**Kick-off: mobile collaborative palletizing cell**

Our contract-packing crews still stack cartons by hand at the end of customers' lines. A job lasts some weeks, then the crew moves on. We need a mobile collaborative palletizing cell: a robot arm with a gripper and an operator's console, on wheels, which two people roll in, level and start the same day. We build our own field equipment, and this arm will be ours too. When a joint fails, one fitter must change it on site within a shift, with hand tools.

What it must do:
- Carry 20 kg at the tool face, gripper included, so cartons up to 17.5 kg. Reach 1,418 mm.
- Tool face to ISO 9409-1-50-4-M6, so that our other tools fit.
- Stack cartons of 376 x 299 x 305 mm three layers high on a EUR pallet (1,200 x 800 x 144 mm), on either side, at five a minute.
- Work beside people without a fence, to ISO/TS 15066. A mains failure must not drop a carton.
- Stand without floor anchors, with a static factor of 2 against tipping at full load and reach.

What it must fit:
- At most 1.1 m wide and 2.3 m long on the floor, and 400 kg.
- One 230 V, 16 A single-phase socket, and air at 6 bar, up to 200 l/min.
- Dusty halls that are sometimes cleaned wet: the arm sealed to IP65.

We will build 20 a year, at a build cost under EUR 45,000 each. Our workshop does steel fabrication and general machining. Twenty sets a year won't pay for a die or an injection mould, and two fitters do all the assembly.

# The design

**1. What 20 kg at full reach asks of the joints**

With the arm level, the load alone puts 20 x 9.81 x 1.416 = 278 N m on the shoulder joint J2. The links beyond it, about 22 kg, bring that to an estimated 455 N m. The elbow J3 sees 20 x 9.81 x 0.706 = 139 N m, or about 177 with its links. With J5 bent square, the tool face lies 150 mm to the side of J4's axis and 166 out from it, or 224 in all. That puts 20 x 9.81 x 0.224 = 44 N m on J4, or about 51 with the links.

Five cartons a minute leaves 12 s each. At 1 m/s, a loaded quarter turn at 1 m radius takes about 2 s with its ramps. At the 0.35 m/s allowed beside people it takes about 4.6, so speed is tight as well as torque.

**2. One narrow trolley between two pallets**

The arm stands in the middle of a body 360 mm wide, with the console at one end and a pallet place on each side. A separate cabinet would mean two things to move and cables across the floor. A lifting column would add a seventh axis, so I check first whether a fixed height serves.

- The deck is at 700 mm and J2 at 945.
- For the third layer the pad is at 144 + 3 x 305 = 1,059 mm, and J5 about 276 higher, which is 390 above J2.
- The two long links (710 and 540) then reach √(1,250² − 390²) = 1,188 mm.
- The farthest carton's centre is 1,062 mm from J1, and J5 stands about 12 further out.

It fits, so there is no lift. A guide and a welded stop on each side place the pallet, and a sensor 25 mm before the stop sees when it is home, or nearly.

**3. Standing without anchors**

Four screw feet stand 512 mm apart across the trolley. At full reach to the side, the load tips with 20 x 9.81 x (1.424 − 0.256) = 229 N m, and the links add about 120. The other 310 kg hold with 310 x 9.81 x 0.256 = 779 N m: a factor of 2.2. Two 20 mm ballast plates (47 kg) are part of that. Without them the factor is about 1.9, which is too little. Wider feet would do the same, but would stand in the pallets' way.

The arm's seat is screwed to the cap of a 160 mm square column, on shims that are peeled until it is level.

**4. Six joints from one cartridge in three sizes**

Each joint is a cartridge that is run on the bench and then screwed into its link. That answers the on-site repair. Each has a frameless motor, a 160:1 strain wave gear, a crossed roller bearing, a brake and a hollow shaft. At 100:1 the large motor would give J2 only 4.0 x 100 x 0.75 = 300 N m.

| N m | J1, J2 | J3 | J4–J6 |
|---|---|---|---|
| Static need, worst axis | 455 | 177 | 51 |
| Motor x 160 x 0.75 | 480 | 228 | 90 |
| Gear, mean / peak | 586 / 841 | 281 / 484 | 140 / 229 |
| Bearing tilt, in work (est.) / rated | 590 / 740 | 280 / 500 | 180 / 240 |
| Rim screws by friction (est.) | 1,490 | 690 | 270 |
| Brake x 160 | 1,120 | 480 | 160 |

J1 lifts nothing on a level floor, but its bearing takes J2's torque as a tilting moment, so it gets the same size.

To feel a person, every output passes through a steel disc whose four webs carry strain gauges. Motor current would be cheaper, but it reads through the gear's friction. Two separate channels read each joint, and the arm stops if they disagree.

**5. Links that 20 sets a year can pay for**

The five links are sand castings in A356, with walls of 4 mm, and 5 in the upper arm. Milling them from solid would waste most of each block, and they would still need deep hollows. A die is ruled out by volume. The upper arm stands about 190 mm to one side, so the forearm swings past it.

Each link has an open corner for wiring and screws. A hand reaches every joint's board there except J4's, deep in the forearm, which is plugged in on the bench. Printed PA12 covers close the corners on foam gaskets.

**6. Holding a carton by its top**

Separate suction cups need setting for each carton and lose vacuum over a flap gap. I use a 292 x 122 mm foam pad with 24 cells. A ball shuts each port that finds no carton. The cells open about 210 cm²; at an estimated 29.5 kPa that is 0.021 x 29,500 = 620 N, or 3.6 times the weight of 17.5 kg, with every cell covered. The middle row lies along the flap gap: if that leaks and its eight balls shut, the other 16 cells hold about 2.4 times, which is to be tested on untaped cartons.

A vacuum pump on the trolley would need a wide hose, and the wrist's shafts are only 14 mm inside. An ejector on the gripper needs one 6 mm air hose. Its supply valve is normally open, so a power cut leaves the vacuum on.

**7. Supply, cables and stopping**

- The cell draws 2,300 W, or 10 A at 230 V. Controller and 24 V supply stand in the console, with the wiring behind a screwed clear guard.
- Two cables with different plugs run to the arm's base. From there the harness and hose pass through the hollow shafts. Ties on both sides of each joint (at J6's output, the tool socket) leave a free length to twist, and a coupler in the elbow parts the harness.
- A stop ramps the axes down, then closes the brakes, then removes torque. A battery-fed button opens one brake at a time to free a person.

**8. Making**

- Links: sand cast, with ends and cover seats milled, then painted.
- Cartridge cases, base and tool flange: turned, then milled or drilled. Rotor shafts: turned and ground.
- Chassis and console frame: sawn tube and laser-cut plate in S235, welded and powder coated. Top rails are tapped after welding, with the deck as the jig.
- Panels: laser cut; only the hood is bent.
- Covers, gripper shell and cable guides: printed in nylon powder.
- Bought: motors, gears, bearings, brakes, encoders, controller, ejector, castors, feet, controls.

**9. Assembly and service**

1. Stack each gear on its torque sensor and mesh the teeth in view. Build the motor aside, then turn it into the gear.
2. Run each cartridge, screw it into its link, and join the links.
3. Thread and tie the harness, then close the covers.
4. Weld, tap and coat the frames. Fit castors, feet, guides, seat and deck.
5. Fit the electrics, hood and door, then the arm and gripper, and last the rear and side panels.
6. Test earths and stop channels.

To change a joint, open the covers beside it, free the harness, undo the next link's rim screws, then the cartridge's own.

**10. Check against the brief**

- 20 kg at 1,418 mm: to be confirmed by weighing the links. Even statically, J2 has only 5% in hand, on estimated link masses. What the ramps add over a cycle must be worked out; if the torque's root mean square passes 480 N m, the large motor needs a longer stack. The gripper is to be weighed too: a 17.5 kg carton leaves it 2.5 kg.
- Tool face: met. A tool can centre on the 31.5 mm register or on the standard's 63 mm outer one, which stands 6 mm out of the tool plate as a raised land. On a flat plate, a tool that needs the outer one wouldn't fit. The land takes the reach to 1,424 mm and puts about 2 N m more on J2.
- Three layers: reach met; paths beside the console to be tested.
- Five a minute: missed. A quarter turn each way, with a carton's height up and down, takes 2.18/0.35 + 2.18/0.4 = 11.7 s of the 12, before ramps and gripping. At 1 m/s the same way takes 4.4 s, but the arm may run at that only while safety scanners see that nobody is near. From the trolley's ends, a loaded pallet hides a patch of floor up to 1.4 m deep behind it. So where the scanners stand, and how far out they slow the arm, has to be worked out; then that rate is to be tested.
- Work beside people: contact forces to be tested. The standard allows a chest 280 N, which half the 41 kg arm and its load, against a chest's 40 kg, reach at 280/√(20.1 x 25,000) = 0.39 m/s, so the controller caps the loaded arm at 0.35 and, by the same sum, the empty one at 0.4. A shin allows only 260/√(26.3 x 60,000) = 0.21, so below knee height it caps both at 0.2. Two cases are still open: the standard allows no blow to the head, at whose height the elbow passes, and only half these forces on a clamped body. Paths, scanner zones and force limits must be worked out for both before release.
- Mains failure: missed. The carton is held surely only with the arm at rest, and only while the air lasts. If the site's compressor stops too, the carton drops, as the cell stores no air. In motion the brakes lose their 24 V and close without the usual ramp, which could tear a carton off: to be tested. A battery-backed 230 V supply and an air tank with a check valve must let the arm set its carton down; both are still to be sized, within the 36 kg left.
- Tipping: met, 2.2. Braking J2 at the gear's peak torque could lift two feet, so the controller limits acceleration. In a power cut J2's brake could do it too, at 1,120 N m, until the backed-up supply is in.
- Width: met, 950 mm over the pallet stops. Length: met, about 2,040 mm over the castor pedals.
- Mass: to be confirmed by weighing, 335 kg by budget. A sum piece by piece comes nearer 364, and the backed-up supply, air tank and scanners come on top. Those that stand in the trolley can replace ballast.
- Supply: met, 10 A. Air: met, 170 l/min.
- IP65: to be tested. The tool plate is 15 mm thick at its land, so that the M6 threads end blind, as the pin hole does. In a plate of 9 mm, like its rim, the threads would run through into the arm, and only the tool's screws would close them. The console isn't sealed: the controller's vents and fan stand in an open window at its front. For wet cleaning it needs a closed front with filtered air, which isn't in the model yet.
- Joint change in a shift: to be tested. J1 is the worst: the whole harness passes through it, and its rim screws are reached only from under the base, so the 41 kg arm must come off the deck. The fitter must part it at J3 and then at J2 first. That leaves about 41 − 22 = 19 kg to lift off, which one person can do without a hoist.
- Rolled in and started in a day by two people: to be tested.
- EUR 45,000: not costed. Bought parts and hours must be priced before release, and the hours also show whether two fitters can assemble 20 a year. Sand castings, printed covers, welded tube and a single cartridge layout serve it.

The model below doesn't have the scanners, the backed-up supply, the air tank or the console's closed front yet. Please don't release it for building until they are in.

design.py (build123d, millimetres) builds the pieces and their assembly, and ends with product, the parts list, where each made piece names the folder of its shop programs. Its other words: bodies: what moves as one, the first standing still; joins: how the copies of a body hold; joints: a tree, each at 0 in the pose drawn; couples: gears, screws, belts and cables; cables: drawn only; order: each copy with the way it comes from, and how far; show: about six seconds of the product at work; beside: lies by the product; yearly: how many are made in a year; spec: the ratings, loads, sizes and flows of such a product; drives: what moves each axis; tools: tool points with their payload; tolerances: datums, sizes and fits that matter, by piece. Part 1 of 5:

FILE: design.py
"""Mobile collaborative palletizing cell: a six-axis arm (20 kg, 1424 mm) with a vacuum gripper, on a trolley with a control console."""
import math
from functools import cache
from types import SimpleNamespace as Sizes

from build123d import *


# ---- Axes. Each link has its own frame: X along the J2, J3 or J5 axis, Y along the link, Z square to both.
DECK_Z = 700
J2_HEIGHT, UPPER_ARM, FOREARM, WRIST_OFFSET, FLANGE = 245, 710, 540, 150, 166
ADAPTER_TILT = 20
POSE = {"J1": 23.5, "J2": 26.5, "J3": 110, "J4": 0, "J6": 0}  # J2, J3 and J5 count from the line of the link before
POSE["J5"] = 180 + ADAPTER_TILT - POSE["J2"] - POSE["J3"]  # the pad hangs level

# ---- Threads and fits
PITCH = {2.5: 0.45, 3: 0.5, 4: 0.7, 5: 0.8, 6: 1, 8: 1.25, 10: 1.5, 12: 1.75, 16: 2}
TAP_DRILL = {3: 2.5, 4: 3.3, 5: 4.2, 6: 5, 8: 6.8, 10: 8.5, 12: 10.2, 16: 14}
CLEAR = {2.5: 2.9, 3: 3.4, 4: 4.5, 5: 5.5, 6: 6.6, 8: 9, 10: 11}
RUN_OUT = 3  # pitches of drilled hole under a blind thread
SLIP, BOND, LEAD = 0.04, 0.06, 0.5  # play of a pilot, play of a bonded seat, lead-in chamfer
EDGE_BREAK = 0.3  # laser-cut and sawn edges that a hand meets are brushed off to this, on both faces
LIP, V_LIP = 0.25, 0.6  # how far the lip of a shaft seal and that of a V-ring are bent
DOWEL_TIGHT, BEARING_TIGHT, BEARING_PLAY, CAST_SLIP = 0.02, 0.015, 0.02, 0.1  # dowels and inner rings are pressed; outer rings are bonded; play of a pilot in a casting
CAP_HEAD = {2.5: (4.5, 2), 3: (5.5, 2.5), 4: (7, 3), 5: (8.5, 4), 6: (10, 5), 8: (13, 6), 10: (16, 8)}  # ISO 4762: head, key
BUTTON_HEAD = {3: (5.7, 2), 4: (7.6, 2.5), 5: (9.5, 3), 6: (10.5, 4), 8: (14, 5)}  # ISO 7380: head, key
SUNK_KEY = {3: 2, 4: 2.5, 5: 3, 6: 4, 8: 5, 10: 6}  # ISO 10642
SUNK_HEAD = 2.24  # ISO 10642: head over thread
WASHER = {4: (9, 0.8), 6: (12, 1.6), 8: (16, 1.6)}  # ISO 7089: outside, thickness
SPRING_PIN = {4: (0.8, 0.75, 0.5, 11.24), 5: (1, 1, 0.6, 17.54)}  # ISO 8752: wall, taper, slot as fitted, kN in double shear

# ---- Joint cartridges in three sizes. z = 0 is the face that seats in the casting, +z points to the output
BEARING_W, SEAL_W, FRONT_WALL, NOSE, CAP_T, SPIGOT = 7, 4, 4, 8, 9, 2
LEAD_HOLE, LEAD_BUSH, LEAD_ANGLE = 6, 4, 180  # way of the motor lead through cap and brake
EARTH_ANGLE, EARTH_NOTCH, ANGLED_LUG = 120, 7, (6, 0.8, 4.6, 8)  # the motor's earth has its own screw in the bare cap, in a notch of the brake; its lug: ring, thickness, reach, height
BOARD_D, BOARD_HOLE, BOARD_T, BOARD_PCD, STANDOFF = 58, 22, 1.6, 50, 6
BOARD_ANGLES, BRAKE_ANGLES, CAP_ANGLES = (90, 210, 330), (30, 150, 270), (30, 150, 270)
BOARD_NOTCH = (8, 21.5)  # the motor's and the brake's leads come up through it: width, and radius at its floor
ENCODER_D, ENCODER_T, READER_R = 40, 3, 17  # on the rotor, under the board
OUTPUT_RING_D, OUTPUT_RING_T, OUTPUT_RING_GAP, OUTPUT_READER_AT = 36, 6, 2, (0, -15)  # on the cable tube, over the board: it gives the joint's own angle at power-up
TRACK_T, HUB_SLIT, CLAMP_SCREW, CLAMP_AT, CLAMP_CLOCK = 1, 0.5, (2.5, 10), (13.5, 5, 3.75), 240  # its slit hub; the screw's head faces a gap between the sockets
SOCKET_R = 23.5
SOCKETS = {"in": ("Signal socket", -25), "on": ("Signal socket", 6), "gauges": ("Gauge socket", 88), "brake": ("Brake socket", 122), "motor": ("Motor socket", 211), "thermistor": ("Thermistor socket", 243)}  # angle on the board
SOCKET_SIZE = {"Signal socket": (8, 10, 6), "Gauge socket": (5, 8, 4.5), "Brake socket": (5, 7, 4.5), "Motor socket": (8, 12, 6), "Thermistor socket": (4.5, 6, 4.5),
               "Supply socket": (10, 16, 6), "Valve socket": (7, 15, 6), "Ejector socket": (6, 10, 9)}
TUBE_WALL_T, TUBE_LEAD, TUBE_BREAK, TUBE_OUT = 1, (0.4, 1), 0.3, 0.5  # cable tube: wall, lead-in for the V-ring, broken inner edge, and how far it passes the output ring
TUBE_PLAY, TUBE_TIGHT, TUBE_SUNK = 0.08, 0.04, 2.5  # it is ground, runs in a bush at the back, and is pressed up to a shoulder this far under the sensor's face
TUBE_BUSH, FEELER = (24, 4.5), 0.1  # flange and length; bonded in the board, it centres the output ring on its reader, and a feeler on the flange sets the gap
RUNNER_T, RUNNER_SEAT, RUNNER_STEP = 1.5, 3, 2.5  # a cap on the rotor shaft gives the V-ring its counterface: thickness, length of its seat, and how much thinner the shaft is there
HARNESS_COLLAR, COLLAR_SEAT, TONGUE_T, TIE_W, TIE_STRAP = (2, 3.5), 1, 1.5, 2.5, 1  # a collar (wall, height) lines each tube's mouth at the sensor, and the harness is tied to its tongue
EYE_Z, EYE_T, EYE_INSET, EYE_R = 9, 3, 0.2, 2  # at the other mouth a guide stands still with the board; its rounded eye is narrower than the tube
EYE_TONGUE, EYE_TIE, EYE_TOP = 60, 14.5, 17  # the harness is tied to its tongue too, and twists between the two ties: angle, level of the tie, top
EYE_ANGLES, EYE_ARM, EYE_FOOT, EYE_RISER = (210, 330), 7, 2, (19, 21.5)  # its two arms, which stand on standoffs: width, thickness of the foot, radii of the step between
COUPLER, COUPLER_AT, COUPLER_PAD = (18, 24, 30), 22, 3  # in the elbow, where the harness and hose of forearm and wrist plug in
HUB_PIN_ANGLES = (45, 225)  # two spring pins through sensor, bearing ring and flexspline give to the scatter of the holes; the screws carry the rated torque by friction, and the pins share the peak
HUB_PIN_FLOOR = 2  # their holes end this far under the sensor's face, so that the gear's grease can't leave through the hollow pins
DOWEL_FLOAT = 0.5  # the pilot alone centres the circular spline: its dowel has this much room each way in a radial slot of the motor case
CASE_ANGLES = [15 + 90 * k for k in range(4)]  # these screws hold a cartridge together
MOUNT_ANGLES = [a for a in range(15, 360, 30) if a not in CASE_ANGLES]  # these go on into the casting
OUTPUT_ANGLES = [22.5 + 45 * k for k in range(8)]
WINDOW_ANGLES, WINDOW_ANGLE, BRAKE_CLOCK, CAP_THREAD = (45, 135, 225, 315), 32, 15, 6.5
RATIO, EFFICIENCY, WAVE_SEAT = 160, 0.75, 10  # the last: length of the wave generator's hub, where the cup leaves room for it


def cartridge(**sizes):
    """The sizes of a cartridge, with the levels that follow from them."""
    j = Sizes(**sizes)
    j.spline_top = j.flange + j.spline
    j.cup_top = j.spline_top + j.cup
    j.roller_top = j.cup_top + 1 + j.roller
    j.sensor_seat = j.roller_top + 2
    j.output = j.sensor_seat + j.sensor
    j.hub_stack = j.output - j.cup_top + j.boss
    j.wall_back = j.flange - FRONT_WALL
    j.stack_front = j.wall_back - 1 - j.turns
    j.stack_back = j.stack_front - j.stack
    j.cap_front = j.stack_back - j.turns - 1
    j.cap_back = j.cap_front - CAP_T
    j.brake_back = j.cap_back - j.brake
    j.shaft_back = j.brake_back - 1 - ENCODER_T
    j.board_front = j.brake_back - STANDOFF
    j.board_back = j.board_front - BOARD_T
    j.rated = min(j.mean_nm, j.motor_nm * RATIO * EFFICIENCY)  # mean_nm and peak: the mean and the repeated peak torque that the gear bears
    j.runner_face = j.cup_top - j.boss - 1.5 * j.v_ring  # the V-ring's back lies against the flexspline
    j.runner_d = j.tube + 3 * j.v_ring + 2  # a V-ring of type A asks for a face of its shaft and three sections
    j.shaft_front = j.runner_face - RUNNER_T
    j.wave_end = min(j.flange + NOSE + 1 + WAVE_SEAT, j.shaft_front - RUNNER_SEAT - 0.5)
    j.tube_back = j.board_back - OUTPUT_RING_GAP - OUTPUT_RING_T - TUBE_OUT
    j.tube_length, j.tube_bore = j.output - TUBE_SUNK - j.tube_back, j.tube - 2 * TUBE_WALL_T
    j.earth_r = j.lead_r + 1.5
    j.case_d, j.pilot = j.motor + 2 * j.case_wall, j.motor + 2 * j.case_wall + 1
    j.room, j.seal_d, j.window_d = j.od + 2, j.od + 5, 2 * j.window_r + j.window
    return j


# rollers: their diameter; tilt_nm: the tilting moment that the output bearing is rated for, against 590 (L), 280 (M) and 180 (S) in work at full load
LARGE = cartridge(name="L", gear=40, od=135, pcd=120, bolt=6, bolts=(70, 80), pin=28, flange=10, spline=17, cup=28, pd=101.6, register=108, boss=10, roller=15, race=98, rollers=7, static_kn=58, tilt_nm=740,
                  sensor=12, sensor_d=108, hub=64, hub_pcd=48, hub_bolt=(10, 40), hub_pin=(5, 55), centring=30, rim_pcd=92, rim_bolt=(8, 22), window_r=35, window=6, dowel=5, floor=10, ring=14,
                  motor=100, stack=25, turns=6, gap=75, rotor=62, case_wall=3.5, lead_r=44, shaft=30, bore=22, bearing=42, seal=37, tight=0.06, tube=20, tie=7.5, v_ring=4, brake_d=90, brake=14, brake_bolt=16,
                  motor_nm=4.0, brake_nm=7, mean_nm=586, peak=841, grams=dict(spline=850, cup=340, wave=420, outer=750, inner=800, stator=760, rotor=260, brake=460, hub=50))
MEDIUM = cartridge(name="M", gear=32, od=110, pcd=100, bolt=5, bolts=(60, 70), pin=24, flange=9, spline=14, cup=24, pd=81.3, register=88, boss=8, roller=14, race=80, rollers=6, static_kn=41, tilt_nm=500,
                   sensor=10, sensor_d=90, hub=52, hub_pcd=39, hub_bolt=(8, 35), hub_pin=(4, 44), centring=26, rim_pcd=77, rim_bolt=(6, 18), window_r=29, window=6, dowel=4, floor=8, ring=13,
                   motor=80, stack=20, turns=5, gap=58, rotor=47, case_wall=3, lead_r=34.5, shaft=30, bore=22, bearing=42, seal=37, tight=0.06, tube=20, tie=11, v_ring=4, brake_d=70, brake=13, brake_bolt=16,
                   motor_nm=1.9, brake_nm=3, mean_nm=281, peak=484, grams=dict(spline=445, cup=178, wave=220, outer=450, inner=480, stator=410, rotor=130, brake=240, hub=35))
SMALL = cartridge(name="S", gear=25, od=85, pcd=75, bolt=4, bolts=(50, 60), pin=20, flange=8, spline=10, cup=22, pd=63.5, register=68, boss=7, roller=11, race=60, rollers=5, static_kn=24, tilt_nm=240,
                  sensor=9, sensor_d=66, hub=39, hub_pcd=30, hub_bolt=(5, 30), hub_pin=(4, 32), centring=20, rim_pcd=58, rim_bolt=(4, 16), window_r=22, window=5, dowel=3, floor=8, ring=12,
                  motor=60, stack=16, turns=4, gap=42, rotor=33, case_wall=3, lead_r=25, shaft=25, bore=17.5, bearing=37, seal=32, tight=0.05, tube=16, tie=7.5, v_ring=3, brake_d=58, brake=11, brake_bolt=12,
                  motor_nm=0.75, brake_nm=1, mean_nm=140, peak=229, grams=dict(spline=200, cup=84, wave=110, outer=220, inner=220, stator=200, rotor=55, brake=130, hub=20))

# ---- Outer form of the links. A row is one section: inner point x, y; outer point x, y; half width; fullness of the outer half.
WALL, LONG_WALL, COVER_WALL, GASKET, STOCK, MOUTH, JOINT_GAP = 4, 5, 3, 1, 2.5, 8, 1  # the upper arm's wall is thicker, so that it fills
SHOULDER_ROWS = ((78, -160, -78, -160, 78, 2), (78, -128, -78, -112, 78, 2), (78, -104, -78, -50, 78, 2), (79, -95, -78, 5, 78, 2), (82, -88, -77, 44, 78, 2.05),
                 (84, -85, -70, 64, 78, 2.15), (86, -83, -52, 73, 78, 2.5), (89, -81, -20, 76, 78, 2.8), (94, -79, 25, 78, 78, 2.6), (102, -78, 70, 78, 78, 2.15),
                 (111, -78, 100, 78, 78, 2), (124, -78, 124, 78, 78, 2))
UPPER_ARM_ROWS = ((106, 78, 106, -78, 78, 2), (116, 78, 135, -78, 78, 2), (123, 78, 172, -78, 78, 2.1), (129, 80, 212, -75, 78, 2.3), (133, 83, 246, -54, 77, 2.4),
                  (136, 87, 264, -16, 76, 2.4), (138, 93, 263, 30, 74, 2.3), (140, 104, 255, 80, 71, 2.2), (141, 150, 244, 150, 66, 2.1), (141, 260, 237, 260, 60, 2),
                  (141, 400, 235, 400, 55, 2), (139, 540, 237, 540, 54, 2), (135, 612, 241, 620, 56, 2), (132, 631, 244, 670, 59, 2.1), (128, 639, 245, 715, 62, 2.2),
                  (124, 643, 235, 752, 64, 2.3), (119, 645, 206, 771, 64, 2.3), (112, 646, 167, 774, 64, 2.1), (98, 646, 115, 774, 64, 2), (60, 646, 60, 774, 64, 2))
ELBOW_ROWS = ((76, 64, 76, -64, 64, 2), (68, 64, 47, -64, 64, 2), (63, 65, 12, -64, 64, 2.1), (61, 66, -23, -59, 64, 2.25), (59, 68, -50, -40, 64, 2.3), (58, 70, -64, -5, 63, 2.25),
              (57, 74, -63, 30, 61, 2.1), (56, 83, -59, 68, 58, 2), (55, 102, -56, 102, 55.5, 2), (53, 131, -53, 131, 53, 2))
FOREARM_ROWS = ((53, 114, -53, 114, 53, 2), (52, 165, -52, 165, 52, 2), (48, 250, -48, 250, 48, 2), (44, 350, -44, 350, 45, 2), (43, 430, -44, 430, 45, 2), (44, 469, -46, 485, 47, 2),
                (46, 481, -49, 520, 49, 2.1), (48, 486, -49, 553, 50, 2.25), (50, 488, -37, 578, 50, 2.3), (53, 489.5, -12, 589, 50, 2.25), (58, 490, 24, 590, 50, 2.05), (68, 490, 68, 590, 50, 2))
WRIST_ROWS = ((-99, 50, -99, -50, 50, 2), (-77, 50, -66, -50, 50, 2), (-64, 50, -30, -50, 50, 2.05), (-58, 51, 5, -49, 50, 2.2), (-55, 53, 34, -38, 50, 2.3), (-53, 55, 49, -12, 50, 2.25),
              (-51, 59, 51, 20, 50, 2.1), (-50, 69, 50, 58, 49.5, 2), (-49, 86, 49, 86, 49, 2), (-49, 110, 49, 110, 49, 2))


def facing(origin, way):
    return Plane(origin, x_dir=(0, 0, 1), z_dir=way).location


def port(kind, size, origin, way, depth, barrel, band=None):
    """A machined end of a link, +z outward: a "mount" takes a cartridge, a "cup" the output of one. band: seat diameter and length of a green ring."""
    return Sizes(kind=kind, j=size, at=facing(origin, way), origin=origin, way=way, depth=depth, barrel=barrel, band=band)


def seam(rows, start, end, screws, bolt=4, fills=()):
    """Where a cover parts from its link: from start to end in the link's plane, with the cover on the left. screws: along the seam from its middle, and across."""
    middle, along = (Vector(start) + Vector(end)) / 2, (Vector(end) - Vector(start)).normalized()
    return Sizes(rows=rows, plane=Plane(middle, x_dir=along, z_dir=(-along.Y, along.X, 0)), length=math.dist(start, end), bolt=bolt, fills=list(fills),
                 screws=[(u, side * v) for u, v in screws for side in ((1, -1) if v else (1,))])


J1_OUT, J2_OUT, J3_OUT, J4_OUT, J5_OUT, J6_OUT = 33, 170, 52, 85, 4, 138  # output faces
J1_SEAM, J2_SEAM, J3_SEAM, J4_SEAM, J5_SEAM, J6_SEAM = 89, 115, 70, 120, 57, 102  # where two links part
J1_PORT = port("mount", LARGE, (0, J1_OUT + LARGE.output - J2_HEIGHT, 0), (0, -1, 0), J1_OUT + LARGE.output - J1_SEAM - JOINT_GAP, 156, (149, 32))
J2_PORT = port("mount", LARGE, (J2_OUT - LARGE.output, 0, 0), (1, 0, 0), J2_SEAM - J2_OUT + LARGE.output, 156)
J3_PORT = port("mount", MEDIUM, (J3_OUT + MEDIUM.output, UPPER_ARM, 0), (-1, 0, 0), J3_OUT + MEDIUM.output - J3_SEAM - JOINT_GAP, 128)
J4_PORT = port("mount", SMALL, (0, J4_OUT + SMALL.output, 0), (0, -1, 0), J4_OUT + SMALL.output - J4_SEAM - JOINT_GAP, 106, (98, 42))
J5_PORT = port("mount", SMALL, (J5_OUT + SMALL.output - WRIST_OFFSET, 0, 0), (-1, 0, 0), J5_OUT + SMALL.output - J5_SEAM - JOINT_GAP, 100)
J6_PORT = port("mount", SMALL, (0, J6_OUT - SMALL.output, 0), (0, 1, 0), J6_SEAM - J6_OUT + SMALL.output, 98, (93, 22))
J2_CUP = port("cup", LARGE, (J2_OUT, 0, 0), (-1, 0, 0), J2_OUT - J2_SEAM - JOINT_GAP, 156)
J3_CUP = port("cup", MEDIUM, (J3_OUT, 0, 0), (1, 0, 0), J3_SEAM - J3_OUT, 128)
J4_CUP = port("cup", SMALL, (0, J4_OUT, 0), (0, 1, 0), J4_SEAM - J4_OUT, 116)
J5_CUP = port("cup", SMALL, (J5_OUT, FOREARM, 0), (1, 0, 0), J5_SEAM - J5_OUT, 100)
SEAMS = {"Shoulder": seam(SHOULDER_ROWS, (-78, -70), (56, 78), ((-91, 0), (-58, 51), (62, 57), (91, 0))),
         "Lower": seam(UPPER_ARM_ROWS, (253, 94), (197, -77), ((-77, 0), (-12, 62), (62, 49))),
         "Upper": seam(UPPER_ARM_ROWS, (182, 774), (241, 622), ((-53, 42), (19, 43), (69, 0))),
         "Elbow": seam(ELBOW_ROWS, (36, -64), (-60, 62), ((-69, 0), (-27, 50), (48, 39), (70, 0))),
         "Forearm": seam(FOREARM_ROWS, (-46.5, 490), (-10, 589), ((-23, 26), (46, 0)), 3, [(-44, 0)]),  # a plain boss fills the wall where the seam runs out thin
         "Wrist": seam(WRIST_ROWS, (50, 34), (-34, -50), ((-51, 0), (0, 39), (51, 0)), 3)}
LINKS = {"Shoulder": Sizes(rows=SHOULDER_ROWS, wall=WALL, ports=(J1_PORT, J2_PORT), seams=("Shoulder",)),
         "Upper arm": Sizes(rows=UPPER_ARM_ROWS, wall=LONG_WALL, ports=(J2_CUP, J3_PORT), seams=("Lower", "Upper")),
         "Elbow": Sizes(rows=ELBOW_ROWS, wall=WALL, ports=(J3_CUP, J4_CUP), seams=("Elbow",)),
         "Forearm": Sizes(rows=FOREARM_ROWS, wall=WALL, ports=(J4_PORT, J5_CUP), seams=("Forearm",)),
         "Wrist": Sizes(rows=WRIST_ROWS, wall=WALL, ports=(J5_PORT, J6_PORT), seams=("Wrist",))}
LUG_D, LUG_H, LUG_THREAD, COVER_SEAT, COVER_BOLT = 12, 14, 8, 3, 10  # lugs for the cover screws
GASKET_T, COLLAR_D = 1.5, 8  # the screws draw a cover's collars onto the casting, which squeezes the foam by a third
RIM_LAND, WELL_R = 0.8, 0.4  # a cover's rim ends in a square land, and the mouths of its screw wells are rounded, so that no edge runs out thin
STRIP_AT, STRIP_L, STRIP_W, STRIP_DEPTH = (-42, 38), 94, 14, 4  # light strip over the shoulder's corner: a lens as thin as the cover
LAMP, LAMP_LEVEL, LAMP_POSTS, LAMP_POST_D = (40, 10, 3), 24, (-14, 14), 4  # the lamp stands on two posts, close behind the lens
BAND_WALL, HAUNCH = 6, 4  # the wall under a ring's seat, where that passes the mounting ring; it runs out at 1 in 4
BANDS = {"Base ring": (J1_PORT, 156, 153), "Forearm ring": (J4_PORT, 104, 106), "Wrist ring": (J6_PORT, 98, 98)}  # outside at the shoulder and at the mouth

# ---- Base and tool flange
BASE_D, BASE_FOOT, BASE_NECK, BASE_WAIST, BASE_HOLLOW = 190, 22, 152, 66, 120
BASE_PCD, BASE_SEAT, BASE_POCKET, BASE_FLAT, BASE_DOWEL, BASE_DOWEL_DEPTH = 170, 14, 16, 80, (78, 0), 10
BASE_ANGLES = (45, 135, 225, 315)
CHANNEL_W, CHANNEL_H = 24, 18  # cable way under the base
BOX_X, BOX_W, BOX_D, BOX_H, BOX_WALL, BOX_R, BOX_POCKET_R = 9, 102, 34, 62, 4, 4, 9
BOX_POCKET, BOX_EARTH_AT, EARTH_THREAD = 51, (20, -12), 6.5  # the roof is thick enough for an earth screw
BOX_BOLTS, BOX_BOLT_Z, BOX_THREAD = (-33, 33), 10, 10
BOX_RIB, BOX_AIR_WAY = 9, (16, 3)  # the screws clamp solid metal, the end wall and a rib; a notch in the rib's foot (width, height) lets the arm breathe
BOX_POCKETS = ((BOX_BOLTS[0] + BOX_RIB / 2, BOX_BOLTS[1] - BOX_RIB / 2), (BOX_BOLTS[1] + BOX_RIB / 2, BOX_X + BOX_W / 2 - BOX_WALL))  # behind the plugs and behind the breather: from, to
PLUG_X, PLUG_Z, VENT_X = (-18, 16), 40, 44
VENT_PLATE, VENT_BOLTS, VENT_THREAD = (24, 38, 2), (-14, 14), 5.5
BASE_EARTH_AT = Rot(0, 0, -35) * Location((BASE_D / 2, 0, 15), (0, 90, 0))  # the green screw, for the site's bonding lead
HOSE, HOSE_WAY, HOSE_Z, HOSE_GLAND, HOSE_SPOT = 6, 8, 11, (12, 8), (18, 1)  # the air hose enters at the back of the base, and leaves at the far side of the flange: thread, neck; spot face
BASE_GLAND_AT = Location((0, BASE_D / 2 - HOSE_SPOT[1], HOSE_Z), (-90, 0, 0))
INSERT_D, INSERT_H = 16, 5  # the motor plug's insert stands out, and so does the signal socket's: the two can't be swapped
TOOL_D, TOOL_END, PLATE_D, PLATE_T, PLATE_PCD, PLATE_WELL = 96, 157, 88, 15, 77, 68
PLATE_SINK, PLATE_THREAD = (8, 4.5), 9
ISO_PCD, ISO_RECESS, ISO_DEPTH, ISO_PIN, ISO_D = 50, 31.5, 5, 6, 63  # ISO 9409-1-50-4-M6
ISO_LAND, ISO_THREAD, ISO_PIN_DEPTH = 6, 9, 7  # the outer register is a raised land; threads and pin hole end blind, so that the arm stays shut with no tool on
ISO_ANGLES, PLATE_ANGLES = (45, 135, 225, 315), range(30, 360, 60)
PLATE_PIN, PLATE_PIN_ANGLE, PLATE_PIN_DEPTH = (4, 10), 60, 6  # clocks the plate to the flange
TOOL_SOCKET_D, TOOL_SOCKET_Z, TOOL_SOCKET_NECK, TOOL_SOCKET_SPOT, TOOL_WIRE_HOLE, TOOL_PILOT = 12, -4, 7, (18, 1), 5.5, 5  # the socket on the flange's side
TOOL_SOCKET_AT = Location((0, TOOL_D / 2 - TOOL_SOCKET_SPOT[1], TOOL_SOCKET_Z), (-90, 0, 0))
TOOL_GLAND_Z = -5.5
TOOL_GLAND_AT = Location((0, HOSE_SPOT[1] - TOOL_D / 2, TOOL_GLAND_Z), (90, 0, 0))

# ---- Gripper: z = 0 under the pad, x along it
ADAPTER_T, ADAPTER_SEAT, SOCKET_D, SOCKET_START, LOCK_AT = 22, 12, 25, 6, 15  # the last two count along the post from the flange's face
ADAPTER_SINK, LID_THREAD = 11, 12
LOCK_SEAT, LOCK_SCREW, POST_PIN, POST_PIN_R, POST_PIN_DEPTH = 24.5, 20, (4, 10), 8.5, 6  # two screws go through the adapter into the post, which a dowel clocks
PAD_L, PAD_W, PAD_R, FOAM_T, PORT_T, MANIFOLD_T, LID_T, PAD_DROP = 300, 130, 40, 10, 1, 17, 6, 120
MANIFOLD_Z = FOAM_T + PORT_T
LID_Z = MANIFOLD_Z + MANIFOLD_T
LID_TOP = LID_Z + LID_T
PORT_PITCH, ROW_PITCH, PORT_COLUMNS, PORT_ROWS = 34, 38, 8, (-1, 0, 1)
PORTS = [((i - (PORT_COLUMNS - 1) / 2) * PORT_PITCH, k * ROW_PITCH) for i in range(PORT_COLUMNS) for k in PORT_ROWS]
# The cells open 210 cm2 of carton. Porous liner (Gurley 30 s) leaks 157 l/min through that at -29.5 kPa, which is where the ejector settles: 620 N, 3.6 times the payload's weight.
# The outer row of cells then stays shut up to 11.9 N m. A stop in 0.4 s from the 1 m/s to which the controller holds a loaded pad asks for 6.7, and one from 80 deg/s at 1 m for 9.3.
FOAM_INSET, CELL, CELL_R, CELL_RIM = 4, (28, 32), 4, 6
VALVE_D, VALVE_DEPTH, VALVE_SEAT, BALL_D, PORT_SLOT = 8, 8, 3, 6, 3  # a steel ball lifts at 22 l/min: a covered port draws 6.5, and with all ports open each draws 16
BLEED_D, BLEED_AT = 0.8, 2.6  # beside each seat, so that a port that has shut still draws
RECESS_RIM, RECESS_DEPTH, LID_GASKET_T, DUCT_W, DUCT_DEPTH = 14, 2, 3, 10, 4  # the gasket lies in a recess, over the air ducts
RELIEF, RELIEF_Y = (260, 20, 9), (-ROW_PITCH / 2, ROW_PITCH / 2)  # slots that lighten the manifold
O_RING, O_RING_SEAT = (14, 1.5), 1.2  # under ejector and vent valve
LID_BOLTS = [(x, y) for x in (-108, -36, 36, 108) for y in (-58, 58)] + [(-143, 0), (143, 0)]
POST_X, POST_D, POST_BORE, POST_FOOT, POST_FOOT_T, POST_PCD, POST_NECK = 45, 30, 9, 54, 6, 43, 26
POST_H = PAD_DROP - SOCKET_START - LID_TOP
EJECTOR_X, EJECTOR, EJECTOR_BOLTS, VALVE_X, VALVE_BOLTS, AIR_HOLE = -68, (96, 60, 46), (64, 72), 98, 40, 12
AIR_INLET_AT, AIR_INLET_D, EXHAUST = (-58, 76, 12), 12, (24, 18)  # the ejector's push-in port stands through the far side of the shell; thread and bore of its exhaust
IO_X, IO_BOARD, IO_BOLTS = -1, (30, 92), (22, 84)  # the gripper's board, on the lid
IO_SOCKETS = {"Supply socket": (9, -28), "Valve socket": (10, 28), "Ejector socket": (-3, -10)}
GLAND_AT, GLAND_PAD, GLAND_Z = (80, -28), 22, (39.5, 44)  # the tool cable's gland, on a flat of the shell
SHELL_WALL, SHELL_Z, SHELL_BOLTS, SHELL_BOSS = 2.5, LID_Z, [(x, y) for x in (-126, 126) for y in (-26, 26)], 10
SHELL_ROWS = tuple((x, -half, x, half, high, 3.6) for x, half, high in (
    (-160, 30, 26), (-158, 42, 40), (-152, 54, 55), (-141, 64, 69), (-122, 71, 80), (-95, 72, 87), (-60, 72, 89), (-32, 72, 86), (-12, 72, 72), (4, 72, 55), (24, 72, 46), (60, 72, 44),
    (100, 72, 44), (122, 71, 43), (141, 64, 40), (152, 54, 35), (158, 42, 28), (160, 30, 20)))
SILENCER_X, SILENCER_D, SILENCER_NECK, SILENCER_Z = -58, 56, 28, 118

# ---- Console: sheet on a welded frame of square tube
SHEET, BEND_R, TUBE, PLATE = 2, 2, 40, 10
TUBE_WALL, THICK_WALL, PANEL_BOLT = 4, 5, 4  # a tapped wall is as thick as its screw: M4 for the panels, M5 for hinges, controller and deck
CONSOLE_W, CONSOLE_FRONT, CONSOLE_BACK, CONSOLE_TOP, KNEE_Z, SLOPE, LIP_Z, TAIL_Z = 566, -1065, -705, 985, 810, 39, 755, 940
FLOOR_Z, SILL_Z = 100, 145
FLOOR_TOP, FRAME_HALF = FLOOR_Z + PLATE, CONSOLE_W / 2 - SHEET
POST_LINE = FRAME_HALF - TUBE / 2
FRONT_Y, BACK_Y, TOP_Z = CONSOLE_FRONT + SHEET + TUBE / 2, CONSOLE_BACK - SHEET - TUBE / 2, CONSOLE_TOP - SHEET - TUBE / 2
RISE, RUN = math.sin(math.radians(SLOPE)), math.cos(math.radians(SLOPE))
SLOPE_L = (CONSOLE_TOP - KNEE_Z) / RISE
CROWN_Y = CONSOLE_FRONT + SLOPE_L * RUN
PANEL = Plane((0, CONSOLE_FRONT, KNEE_Z), x_dir=(1, 0, 0), z_dir=(0, -RISE, RUN)).location  # the sloping face
RAFTER_Z = KNEE_Z + ((FRONT_Y - CONSOLE_FRONT) * RISE - (SHEET + 1 + TUBE / 2)) / RUN  # the rafter starts here, 1 under the hood
RAFTER_L = (TOP_Z - RAFTER_Z) / RISE
RAFTER_Y = FRONT_Y + RAFTER_L * RUN
SIDE_BOLT_Z, RAFTER_BOLTS, RIDGE_BOLT, BACK_BOLT_Z, FRONT_BOLT_Z, HOOD_BOLT_Z = (SILL_Z, 450, 750), (70, 195), 25, (200, 560, 880), (SILL_Z + 20, 340, 530), (775, 958)
TIE_Z, TIE_T, HEAD_Z, BEARER_Y = (240, 520), 12, (770, 900), -800
WINDOW_W, WINDOW_Z, DOOR_Z, DOOR_T, DOOR_HINGE_X, DOOR_END = 424, 168, (560, 752), 3, -227, 277
HINGE_Z, HINGE_W, HINGE_H, HINGE_T, HINGE_BOLTS, KNUCKLE = (620, 703), 86, 50, 6, (28, 15), 14
STRIP_BOLT_Z, HANDLE_AT, HANDLE_SPAN, MAGNET = (578, 661, 740), (205, 653), 120, (12, 4)
SCREEN_AT, SCREEN, SCREEN_CUT, SCREEN_CUT_R, SCREEN_BOLTS, GLASS = (-50, 147), (263, 204), (232, 172), 3, (248, 188), (226, 168)
BUTTON_X, BUTTON_Y, BUTTON_HOLE, TOWER_X, TOWER_Y, TOWER_D, TOWER_STEPS = 171, (193, 140, 90), 22.5, 222, -748, 60, (38, 62, 136, 152)  # 22 mm controls to IEC 60947-5-1
CONTROLLER, CONTROLLER_Y, CONTROLLER_BOLT = (410, 277, 380), -1048, 217
BOARD_Z, DIN_Z, DIN_L, DIN_BOLTS, BOARD_BOLT_Z = (565, 790), 690, 536, (-258, 258), (585, 770)  # electrical plate, with a 35 x 7.5 rail to EN 60715
PLATE_EARTH_AT, HOOD_EARTH_AT, REAR_EARTH_AT, FRAME_EARTH_Z = (-205, 600), (-200, 962), (-70, 300), 830  # each piece's own earth stud or screw
STUD_L, CLIP_T, CLIP_W, CLIP_REACH = 12, 1.2, 10, 8  # a clip's screw stands CLIP_REACH beside its cable
MAINS_CABLE, ROBOT_CABLES, EARTH_WIRE, DOOR_CLIP_Z = 8, (12, 8), 3, 660
LINE_LEAD, LINE_CLIP = 4.5, 12  # one clip holds the four leads of the line's sockets
DEVICES = {"Breaker": (-170, 36, 84, 70), "Terminals": (-120, 50, 50, 60), "Power supply": (-72, 40, 124, 115), "Logic controller": (0, 96, 100, 75), "Safety relay": (74, 45, 100, 112),
           "Network switch": (118, 36, 110, 80), "Fuse terminals": (161, 44, 70, 90), "Buffer battery": (218, 63, 120, 100)}  # place on the rail, width, height, depth
GUARD_Y, GUARD_Z, GUARD_T, GUARD_GAP, GUARD_TAB, GUARD_BOLT_Z = -1034, (556, 749), 3, 6, (25, 25, 5), (585, 720)  # a screwed pane behind the door: the wiring takes a key to reach
RELEASE_AT = {"Axis": (140, 685), "Release": (140, 625)}  # on that pane: a switch that picks a joint, and a button that opens its brake
CONTROLLER_EARTH_AT = (-114, 212)  # on its top
CASTOR_X, CASTOR_Y, CASTOR_PLATE, CASTOR_BOLTS, WHEEL_D, WHEEL_W, TRAIL = 228, (-1022, 815), (67, 77, 2.5), (51.5, 61.5), 75, 25, 30

# ---- Trolley
BODY_W, BODY_END, DECK_T, EDGE_T = 360, -CONSOLE_BACK + SHEET, 20, 25
RAIL, RAIL_X, RAIL_Z, CROSS_Y = (100, 60), 180, 100, (130, BODY_END - 50)
RAIL_TOP, BODY_LINE, BODY_TOP = RAIL_Z + RAIL[1] / 2, BODY_W / 2 - SHEET - TUBE / 2, DECK_Z - DECK_T - EDGE_T
COLUMN, COLUMN_WALL, COLUMN_CAP, SEAT, SEAT_STOCK = 160, 6, 12, (240, 240, 18), 2  # the seat is faced as a loose plate, and screwed to the column's welded cap
SEAT_BOLTS, SHIM = 190, (30, 2)  # a laminated shim at each screw is peeled until the seat is level with the edge bars
SEAT_Z = DECK_Z - DECK_T - SEAT[2]
CAP_Z = SEAT_Z - SHIM[1] - COLUMN_CAP
BALLAST, TAIL_PLATE, NUT_PLATE = (250, 600, 20), (540, 160), (80, 150, 12)
GUSSET_L, GUSSET_TOE, GUSSET_SNIPE = 140, 10, 6  # under the tail plate, a gusset carries each castor's load into the inner wall of its rail
GUSSET_X, GUSSET_DEPTH = RAIL_X - RAIL[0] / 2 + TUBE_WALL - PLATE / 2, FLOOR_Z - RAIL_Z + RAIL[1] / 2
DECK_BOLT_Y, DECK_CABLE, DECK_HOLE = (-675, -535, -255, 0, 255, 535, 675), (0, -232), 64
DECK_HOSE, DECK_HOSE_HOLE = (0, 145), 20  # behind the base
PANEL_SEAM, SEAM_BOLT, PANEL_BOLT_Z, PANEL_HANDLE, SIDE_T = 20, 9, (180, 560), (120, 590), 3
FOOT_X, FOOT_Y, FOOT_BLOCK, FOOT_PLATE, FOOT_BOLT_X, FOOT_BOLT_Y = 256, 612, (60, 120, 40), (114, 120, 20), (205, 279), 46
FOOT_D, FOOT_H, FOOT_HEX, FOOT_STUD, FOOT_PAD = 80, 35, (24, 9), 100, 4
STEM_WELL = (18, 16)  # the stem goes right through its block, and on into the plate
FOOT_LOCK, FOOT_LOCK_TIP, FOOT_LOCK_WELL = (8, 16), (4, 1.5), 34  # a brass-tipped set screw locks each foot, from the open end of its block
BLOCK_X, BLOCK_THREAD = RAIL_X + RAIL[0] / 2 + 1 + FOOT_BLOCK[0] / 2, 18
FOOT_PLATE_X = BODY_W / 2 + 6 + FOOT_PLATE[0] / 2
GUIDE, GUIDE_WALL, GUIDE_L, GUIDE_Z, GUIDE_BOLT_Y, GUIDE_BOLT_Z, KEY_HOLE = (30, 70), 3, 1370, 85, 22, 105, 15
GUIDE_X = BLOCK_X + (FOOT_BLOCK[0] + GUIDE[0]) / 2
SENSOR_Z, SENSOR_L, SENSOR_BACK, SENSOR_WINDOW = 69, 55, 3, 26  # the pallet sensor stands back from the face that pallets strike
INLET_Z, INLET_HOLE, INLET_BOLTS = 300, 50, 60  # mains inlet in the rear panel
LINE_Z, LINE_NECK, LINE_SOCKETS = 450, 16, {"Carton socket": -75, "Conveyor socket": -25, "Safety socket": 25, "Network socket": 75}  # over it, the M12 sockets to the line
AIR_UNIT_AT, AIR_UNIT_BOLTS, AIR_UNIT_HOLE = (-100, 330), 28, 14  # and beside it the air unit, whose outlet stands through the panel
PALLET, PALLET_AT, CARTON, CARTON_GAP = (800, 1200, 144), (351, -665), (376, 299, 305), 1.5  # EUR pallet to EN 13698-1
STOP_L, STOP_Y = 150, PALLET_AT[1] + PALLET[1]  # the pallet is pushed along its guide until its far corner block meets a stop
SENSOR_Y = STOP_Y - 25  # the sensor sees that block only when it is home, or nearly


# ================================================================ shared features
UP, DOWN = (Align.CENTER, Align.CENTER, Align.MIN), (Align.CENTER, Align.CENTER, Align.MAX)


def around(diameter, angles):
    return [(diameter / 2 * math.cos(math.radians(a)), diameter / 2 * math.sin(math.radians(a))) for a in angles]


def corners(across, along, x=0, y=0):
    return [(x + i * across / 2, y + k * along / 2) for i in (-1, 1) for k in (-1, 1)]


def at_level(points, z):
    return [(x, y, z) for x, y in points]


def outline(outer, inner):
    """The half section of a round piece; outer and inner are (diameter, z), both from the back to the front."""
    with BuildSketch(Plane.XZ) as half:
        Polygon(*[(d / 2, z) for d, z in [*outer, *reversed(inner)]], align=None)
    return half.sketch


def stepped(steps, inside=False):
    """The line of a stepped shaft or bore, (diameter, from, to) for each step, with a lead-in on every standing edge."""
    line, way = [], 1 if inside else -1
    for k, (d, start, end) in enumerate(steps):
        for z, other, first in ((start, k - 1, True), (end, k + 1, False)):
            standing = not 0 <= other < len(steps) or way * (steps[other][0] - d) > 2.5 * LEAD
            edge = [(d + way * 2 * LEAD, z), (d, z + (LEAD if first else -LEAD))] if standing and end - start > 2.5 * LEAD else [(d, z)]
            line += edge if first else edge[::-1]
    return line


def rod(diameter, start, end):
    return Solid.make_cylinder(diameter / 2, end - start, Plane((0, 0, start)))


def tapped(size, depth):
    """A blind thread at the current places, with the drilled hole under it."""
    Hole(size / 2, depth)
    Hole(TAP_DRILL[size] / 2, depth + RUN_OUT * PITCH[size])


def eased(rows, count):
    """Rows at even steps along the outer line, on curves that pass through the given ones and never overshoot them."""
    steps = [math.dist(a[2:4], b[2:4]) ** 0.6 for a, b in zip(rows, rows[1:])]
    rates = [[(v - u) / h for u, v in zip(a, b)] for a, b, h in zip(rows, rows[1:], steps)]
    slopes = [rates[0], *([2 * p * q / (p + q) if p * q > 0 else 0 for p, q in zip(a, b)] for a, b in zip(rates, rates[1:])), rates[-1]]
    out = []
    for i in range(count):
        s, k = i * sum(steps) / (count - 1), 0
        while k < len(steps) - 1 and s > steps[k]:
            s, k = s - steps[k], k + 1
        t, h = s / steps[k], steps[k]
        out.append([(1 + 2 * t) * (1 - t) ** 2 * a + t * (1 - t) ** 2 * h * p + t * t * (3 - 2 * t) * b + t * t * (t - 1) * h * q for a, b, p, q in zip(rows[k], rows[k + 1], slopes[k], slopes[k + 1])])
    return out


def half_oval(inner, outer, half, full, both):
    """The half oval above the parting, from the outer to the inner point."""
    middle, across, points = (inner + outer) / 2, (outer - inner) / 2, []
    for k in range(13):
        c, s = math.cos(k * math.pi / 12), math.sin(k * math.pi / 12)
        power = full if c > 0 or both else 2
        size = (abs(c) ** power + abs(s) ** power) ** (1 / power)
        points.append(middle + across * (c / size) + Vector(0, 0, half * s / size))
    rise = Vector(0, 0, half * math.pi / 12)
    return Edge.make_spline(points, [rise, -rise], parameters=list(range(13)), scale=False)


@cache
def form(rows, wall=0, both=False):
    """The smooth body of a link; with a wall, the room inside it."""
    fine, arcs = eased(rows, round(2.2 * len(rows))), []
    for k, row in enumerate(fine):
        before, after = fine[max(k - 1, 0)], fine[min(k + 1, len(fine) - 1)]
        inner, outer = Vector(*row[0:2]), Vector(*row[2:4])
        way = (outer - inner).normalized()
        lean = [abs(way.cross((Vector(*after[i:i + 2]) - Vector(*before[i:i + 2])).normalized()).Z) for i in (0, 2)]
        arcs.append(half_oval(inner + way * wall / lean[0], outer - way * wall / lean[1], row[4] - wall, row[5], both))
    upper = Shell.make_loft([Wire([arc]) for arc in arcs]).face()
    ends = [Face(Wire([arc, arc.mirror(Plane.XY)])) for arc in (arcs[0], arcs[-1])]
    return Solid(Shell([upper, upper.mirror(Plane.XY), *ends])).fix()


def frames(pose):
    """Where each link's frame lies in a pose."""
    shoulder = Location((0, 0, DECK_Z + J2_HEIGHT)) * Rot(0, 0, 90 + pose["J1"]) * Rot(90, 0, 0)
    upper_arm = shoulder * Rot(-pose["J2"], 0, 0)
    elbow = upper_arm * Pos(0, UPPER_ARM, 0) * Rot(-pose["J3"], 0, 0)
    forearm = elbow * Rot(0, pose["J4"], 0)
    wrist = forearm * Pos(WRIST_OFFSET, FOREARM, 0) * Rot(-pose["J5"], 0, 0)
    return shoulder, upper_arm, elbow, forearm, wrist, wrist * Rot(0, pose["J6"], 0)


# ================================================================ links, covers and rings
def beyond(s, level=0):
    """All that lies on the cover's side of a seam."""
    return Solid.make_box(s.length + 30, 200, 120, s.plane.shift_origin(s.plane.from_local_coords((-s.length / 2 - 15, -100, 0))).offset(level))


def lug_pads(places):
    """The outline of a boss at each place on a seam, running out into the wall."""
    with BuildSketch() as pads:
        with Locations(*[Location((u, v), math.degrees(math.atan2(v * 2, u))) for u, v in places]):
            SlotCenterPoint((LUG_D / 2, 0), (0, 0), LUG_D)
    return pads.faces()


def lugs(s, places, low, high):
    return [Solid.extrude(pad, (0, 0, high - low)).moved(s.plane.offset(low).location) for pad in lug_pads(places)]


def port_walls(p):
    """The metal that a port needs inside the link: its floor or mounting ring, the lip at its mouth, and a haunch under a long ring seat."""
    low, high = (-p.j.ring, STOCK) if p.kind == "mount" else (-p.j.floor - STOCK, SPIGOT + STOCK)
    spans = [(low, p.depth + 20)] if p.band or p.depth < 25 else [(low, high), (p.depth - MOUTH, p.depth + 20)]
    walls, outside = [rod(p.barrel + 6, *span) for span in spans], p.barrel + 6
    if p.band and p.depth - p.band[1] < low:
        bore, root = p.band[0] - 2 * BAND_WALL, p.depth - p.band[1] - BAND_WALL
        with BuildPart() as haunch:
            revolve(outline([(outside, low + 1)], [(outside, root - HAUNCH * (outside - bore) / 2), (bore, root), (bore, low + 1)][::-1]))
        walls.append(haunch.part)
    return [wall.moved(p.at) for wall in walls]


def port_bore(p):
    """The machined steps of a port, (diameter, from, to)."""
    j = p.j
    if p.kind == "mount":
        return [(j.pilot, -j.ring - 1, 0), (j.room, 0, p.depth)]
    return [(j.sensor_d + 2, -j.floor - STOCK - 1, -j.floor), (j.window_d, -j.floor, 0), (j.sensor_d, 0, SPIGOT), (j.room, SPIGOT, p.depth - SEAL_W), (j.seal_d, p.depth - SEAL_W, p.depth)]


def port_line(p):
    """The bore of a port as a line, with a lead-in at its pilot and its mouth."""
    line = []
    for d, start, end in port_bore(p):
        led = end == p.depth or (d, end) in ((p.j.pilot, 0), (p.j.sensor_d, SPIGOT))
        line += [(d, start), *([(d, end - LEAD), (d + 2 * LEAD, end)] if led else [(d, end)])]
    return line


@cache
def hollow(name):
    """The room inside a link, as its core leaves it."""
    link = LINKS[name]
    with BuildPart() as room:
        add(form(link.rows, link.wall))
        for p in link.ports:
            add(port_walls(p), mode=Mode.SUBTRACT)
        for s in (SEAMS[s] for s in link.seams):
            add(lugs(s, s.screws + s.fills, -LUG_H, STOCK + 2), mode=Mode.SUBTRACT)
    return room.part

def make_link(name):
    link, room = LINKS[name], hollow(name)
    with BuildPart() as casting:
        add(form(link.rows))
        for p in link.ports:
            add(rod(p.barrel + 8, p.depth, p.depth + 30).moved(p.at), mode=Mode.SUBTRACT)
        add(room, mode=Mode.SUBTRACT)
        for s in (SEAMS[s] for s in link.seams):
            add(beyond(s), mode=Mode.SUBTRACT)
            with Locations(s.plane), Locations(*s.screws):
                tapped(s.bolt, LUG_THREAD)
        for p in link.ports:
            j, line = p.j, port_line(p)
            revolve(outline(line, [(0, line[0][1]), (0, p.depth)]).moved(p.at), Axis(p.origin, p.way), mode=Mode.SUBTRACT)
            if p.band:
                seat, length = p.band
                band = [(seat, p.depth - length), (seat, p.depth - LEAD), (seat - 2 * LEAD, p.depth)]
                revolve(outline([(p.barrel + 8, p.depth - length), (p.barrel + 8, p.depth)], band).moved(p.at), Axis(p.origin, p.way), mode=Mode.SUBTRACT)
            with Locations(p.at):
                if p.kind == "mount":
                    with Locations(*around(j.pcd, MOUNT_ANGLES)):
                        Hole(j.bolt / 2, j.ring + 1)
                    with Locations((j.pcd / 2, 0)):  # for the cartridge's dowel
                        Hole(j.bolt / 2, j.ring + 1)
                else:
                    with Locations(*around(j.rim_pcd, OUTPUT_ANGLES)):
                        Hole(CLEAR[j.rim_bolt[0]] / 2, j.floor + 1)
                    with Locations((j.rim_pcd / 2, 0)):
                        Hole(j.dowel / 2, j.floor + 1)
    return casting.part


def make_shoulder():
    return make_link("Shoulder")


def make_upper_arm():
    return make_link("Upper arm")


ELBOW_EARTH_AT = J3_CUP.at * Pos(-MEDIUM.rim_pcd / 2, 0)  # through the floor, between two of the rim's screws


def make_elbow():
    casting = make_link("Elbow")
    with BuildPart() as elbow:
        add(casting)
        with Locations(ELBOW_EARTH_AT):
            Hole(1.5, MEDIUM.floor + 1)
    return elbow.part


def make_forearm():
    return make_link("Forearm")


def make_wrist():
    return make_link("Wrist")


STRIP_PLANE = Plane(STRIP_AT, x_dir=(1, 1, 0), z_dir=(-1, 1, 0))


def strip_room(play=0):
    with BuildSketch(STRIP_PLANE.offset(-STRIP_DEPTH - (1 if play else 0))) as slot:
        SlotOverall(STRIP_L + 2 * play, STRIP_W + 2 * play)
    return Solid.extrude(slot.sketch.face(), STRIP_PLANE.z_dir * 50)


def make_cover(name):
    s = SEAMS[name]
    bosses, skin, room = lugs(s, s.screws, -1, COVER_SEAT + 28), form(s.rows), form(s.rows, COVER_WALL)
    with BuildPart() as inside:
        add(room)
        add(bosses, mode=Mode.SUBTRACT)
    with BuildPart() as cover:
        add(skin)
        add(beyond(s, GASKET + RIM_LAND), mode=Mode.INTERSECT)
        extrude(cover.faces().filter_by(GeomType.PLANE).sort_by(SortBy.AREA)[-1], RIM_LAND)
        add(inside.part, mode=Mode.SUBTRACT)
        with Locations(s.plane), Locations(*s.screws):
            Cylinder(COLLAR_D / 2, GASKET + 0.5, align=UP)
        with Locations(s.plane.offset(GASKET + COVER_SEAT)), Locations(*s.screws):
            Hole(CLEAR[s.bolt] / 2, GASKET + COVER_SEAT + 1)
            Cylinder(CAP_HEAD[s.bolt][0] / 2 + 0.5, 60, align=UP, mode=Mode.SUBTRACT)
        fillet(cover.faces(Select.LAST).filter_by(GeomType.CYLINDER).edges().filter_by(GeomType.BSPLINE), WELL_R)
        if name == "Shoulder":
            add(strip_room(0.1), mode=Mode.SUBTRACT)
    return cover.part


def make_gasket(name):
    """As cut, before the cover squeezes it."""
    s = SEAMS[name]
    outer, inner = (form(s.rows, wall) & beyond(s, level) for wall, level in ((0, GASKET + RIM_LAND), (WALL, 0)))
    rims = [max(body.faces().filter_by(GeomType.PLANE), key=lambda f: f.area) for body in (outer, inner)]
    rim, opening = (s.plane.offset(level).to_local_coords(face) for face, level in zip(rims, (GASKET + RIM_LAND, 0)))
    gap = opening - lug_pads(s.screws)
    with BuildPart() as gasket:
        extrude(rim, GASKET_T, dir=(0, 0, 1))
        extrude(gap, GASKET_T, dir=(0, 0, 1), mode=Mode.SUBTRACT)
        with Locations(*s.screws):
            Hole(COLLAR_D / 2)
    return gasket.part


def make_light_strip():
    """A translucent lens, with two posts for the lamp; x along it, z outward."""
    slot, skin, room = (STRIP_PLANE.to_local_coords(shape) for shape in (strip_room(), form(SHOULDER_ROWS), form(SHOULDER_ROWS, COVER_WALL)))
    with BuildPart() as inside:
        add(room)
        with Locations(*[(u, 0, LAMP_LEVEL) for u in LAMP_POSTS]):
            Cylinder(LAMP_POST_D / 2, 20, align=UP, mode=Mode.SUBTRACT)
    with BuildPart() as strip:
        add(skin)
        add(slot, mode=Mode.INTERSECT)
        add(inside.part, mode=Mode.SUBTRACT)
    return strip.part


def make_status_lamp():
    with BuildPart() as lamp:
        Box(*LAMP, align=DOWN)
    return lamp.part


def band_lines(name):
    p, back, front = BANDS[name]
    seat, length = p.band
    return [(back, 0), (front, length)], stepped([(seat + CAST_SLIP, 0, length)], inside=True)


def make_band(name):
    with BuildPart() as band:
        revolve(outline(*band_lines(name)))
    return band.part


def cup_steps(j, floor, mouth, pilot=SPIGOT):
    """The bore of a turned piece that takes a cartridge's output on its floor."""
    return [(j.window_d, floor - j.floor, floor), (j.sensor_d, floor, floor + pilot), (j.room, floor + pilot, mouth - SEAL_W), (j.seal_d, mouth - SEAL_W, mouth)]


BASE_FLARE = 70  # radius of the hollow between foot and neck


def base_bore():
    return stepped([(BASE_HOLLOW, 0, J1_OUT - LARGE.floor), *cup_steps(LARGE, J1_OUT, J1_SEAM)], inside=True)


def gland_port(depth):
    """Spot face, thread and way of a hose gland, at the current place."""
    (d, neck), (spot_d, sunk) = HOSE_GLAND, HOSE_SPOT
    Cylinder(spot_d / 2, 2 * sunk, align=UP, mode=Mode.SUBTRACT)
    Hole(d / 2, neck + 2)
    Hole(d / 2 - 0.75, neck + 4.5)
    Hole(HOSE_WAY / 2, depth)


def make_base():
    j = LARGE
    with BuildPart() as base:
        with BuildSketch(Plane.XZ):
            with BuildLine():
                Polyline((BASE_NECK / 2, BASE_WAIST), (BASE_NECK / 2, J1_SEAM), *[(d / 2, z) for d, z in reversed(base_bore())], (BASE_D / 2, 0), (BASE_D / 2, BASE_FOOT))
                RadiusArc((BASE_D / 2, BASE_FOOT), (BASE_NECK / 2, BASE_WAIST), BASE_FLARE)
            make_face()
        revolve()
        with Locations((0, -BASE_FLAT - 10, 0)):  # flat for the connector box
            Box(BASE_D, 20, BASE_WAIST, align=UP, mode=Mode.SUBTRACT)
        with Locations((0, -BASE_D / 3, 0)):
            Box(CHANNEL_W, BASE_D / 3, CHANNEL_H, align=UP, mode=Mode.SUBTRACT)
        with BuildSketch(Plane.XY.offset(BASE_SEAT)):  # pockets for the seat's screws
            with PolarLocations(BASE_PCD / 2, len(BASE_ANGLES), BASE_ANGLES[0]):
                SlotCenterPoint((10, 0), (0, 0), BASE_POCKET)
        extrude(amount=J1_SEAM, mode=Mode.SUBTRACT)
        with Locations(*around(BASE_PCD, BASE_ANGLES)):
            Hole(CLEAR[8] / 2)
        with Locations(*around(j.rim_pcd, OUTPUT_ANGLES)):
            Hole(CLEAR[j.rim_bolt[0]] / 2)
        with Locations((j.rim_pcd / 2, 0)):
            Hole(j.dowel / 2)
        with Locations(BASE_DOWEL):
            Cylinder(3, BASE_DOWEL_DEPTH, align=UP, mode=Mode.SUBTRACT)
        with Locations(Plane.XZ.offset(BASE_FLAT)), Locations(*[(x, BOX_BOLT_Z) for x in BOX_BOLTS]):
            tapped(5, BOX_THREAD)
        with Locations((-j.rim_pcd / 2, 0)):  # for the earth screw inside
            Hole(PANEL_BOLT / 2)
        with Locations(BASE_EARTH_AT):
            tapped(PANEL_BOLT, CLIP_THREAD)
        with Locations(BASE_GLAND_AT):
            gland_port((BASE_D - BASE_HOLLOW) / 2)
    return base.part


def make_connector_box():
    with BuildPart() as box:
        with BuildSketch():
            with Locations((BOX_X, -BOX_D / 2)):
                RectangleRounded(BOX_W, BOX_D, BOX_R)
        extrude(amount=BOX_H)
        with BuildSketch():
            for start, end in BOX_POCKETS:
                with Locations(((start + end) / 2, -BOX_D / 2)):
                    RectangleRounded(end - start, BOX_D - 2 * BOX_WALL, BOX_POCKET_R)
        extrude(amount=BOX_POCKET, mode=Mode.SUBTRACT)
        with Locations((BOX_BOLTS[1], -BOX_D / 2)):
            Box(BOX_RIB + 2 * BOX_POCKET_R, *BOX_AIR_WAY, align=UP, mode=Mode.SUBTRACT)
        with Locations(Location((*BOX_EARTH_AT, BOX_POCKET), (180, 0, 0))):
            tapped(PANEL_BOLT, EARTH_THREAD)
        Box(CHANNEL_W, BOX_D / 2, CHANNEL_H, align=UP, mode=Mode.SUBTRACT)
        with Locations(Plane.XZ.offset(BOX_D)):
            with Locations(*[(x, BOX_BOLT_Z) for x in BOX_BOLTS]):
                Hole(CLEAR[5] / 2)
            with Locations(*[(x, PLUG_Z) for x in PLUG_X]):
                Hole(10, BOX_D / 2)
            with Locations((VENT_X, PLUG_Z)):
                Hole(6, BOX_D / 2)
            with Locations(*[(VENT_X, PLUG_Z + z) for z in VENT_BOLTS]):
                tapped(3, VENT_THREAD)
    return box.part


def make_vent_plate():
    return drilled(plate(*VENT_PLATE, 3), (12.2, [(0, 0)]), (CLEAR[3], [(0, z) for z in VENT_BOLTS]))


def tool_flange_lines():
    """z = 0 on the sensor's rim, +z toward the wrist."""
    seat, end, mouth = J6_OUT - FLANGE + PLATE_T, J6_OUT - TOOL_END, J6_OUT - J6_SEAM - JOINT_GAP
    return stepped([(TOOL_D, end, mouth)]), stepped([(PLATE_D, end, seat), (PLATE_WELL, seat, -SMALL.floor), *cup_steps(SMALL, 0, mouth, TOOL_PILOT)], inside=True)


def make_tool_flange():
    j = SMALL
    with BuildPart() as flange:
        revolve(outline(*tool_flange_lines()))
        with Locations(*around(j.rim_pcd, OUTPUT_ANGLES)):
            Hole(CLEAR[j.rim_bolt[0]] / 2)
        with Locations((j.rim_pcd / 2, 0)):
            Hole(j.dowel / 2)
        with Locations(Location((0, 0, J6_OUT - FLANGE + PLATE_T), (180, 0, 0))):
            with Locations(*around(PLATE_PCD, [a + 90 for a in PLATE_ANGLES])):
                tapped(4, PLATE_THREAD)
            with Locations(*around(PLATE_PCD, [PLATE_PIN_ANGLE + 90])):
                Hole((PLATE_PIN[0] - DOWEL_TIGHT) / 2, PLATE_PIN_DEPTH)
        with Locations(TOOL_SOCKET_AT):
            Cylinder(TOOL_SOCKET_SPOT[0] / 2, 2 * TOOL_SOCKET_SPOT[1], align=UP, mode=Mode.SUBTRACT)
            Hole(TOOL_SOCKET_D / 2, TOOL_SOCKET_NECK + 1.5)
            Hole(TOOL_SOCKET_D / 2 - 0.5, TOOL_SOCKET_NECK + 3)
            Hole(TOOL_WIRE_HOLE / 2, (TOOL_D - j.window_d) / 2)
        with Locations(TOOL_GLAND_AT):
            gland_port((TOOL_D - j.window_d) / 2)
    return flange.part


def tool_plate_line():
    return stepped([(PLATE_D - CAST_SLIP, -PLATE_T, -ISO_LAND), (ISO_D, -ISO_LAND, 0)])


PLATE_PIN_AT = Location((*around(PLATE_PCD, [PLATE_PIN_ANGLE])[0], -PLATE_T), (180, 0, 0))


def make_tool_plate():
    with BuildPart() as plate:
        revolve(outline(tool_plate_line(), [(0, -PLATE_T), (0, 0)]))
        Hole(ISO_RECESS / 2, ISO_DEPTH)
        chamfer(plate.edges(Select.LAST).filter_by(GeomType.CIRCLE).sort_by(Axis.Z)[-1], LEAD)
        with Locations(*at_level(around(PLATE_PCD, PLATE_ANGLES), -ISO_LAND)):
            CounterBoreHole(CLEAR[4] / 2, PLATE_SINK[0] / 2, PLATE_SINK[1])
        with Locations(*around(ISO_PCD, ISO_ANGLES)):
            tapped(6, ISO_THREAD)
        with Locations((0, ISO_PCD / 2)):
            Hole(ISO_PIN / 2, ISO_PIN_DEPTH)
        with Locations(PLATE_PIN_AT):
            Hole(PLATE_PIN[0] / 2, PLATE_PIN_DEPTH)
    return plate.part


# ================================================================ joint cartridge: made pieces
def motor_case_lines(j):
    nose, step = j.flange + NOSE, j.flange + SPIGOT - LEAD
    outer = stepped([(j.case_d, j.cap_back, -6), (j.pilot - CAST_SLIP, -6, 0), (j.od, 0, j.flange), (j.register - SLIP, j.flange, step), (j.bearing + 7, step, nose)])
    inner = stepped([(j.motor + 1, j.cap_back, j.cap_front), (j.motor + BOND, j.cap_front, j.stack_front), (j.motor - 4, j.stack_front, j.wall_back),
                     (j.bearing + BEARING_PLAY, j.wall_back, j.wall_back + BEARING_W), (j.seal, j.wall_back + BEARING_W, nose)], inside=True)
    return outer, inner


def radial(diameter, z):
    """The places of the three screws that hold the bearing cap."""
    return [Rot(0, 0, a) * Location((diameter / 2, 0, z), (0, 90, 0)) for a in CAP_ANGLES]


CAP_SINK = 0.2  # the heads lie this far under the case's round face
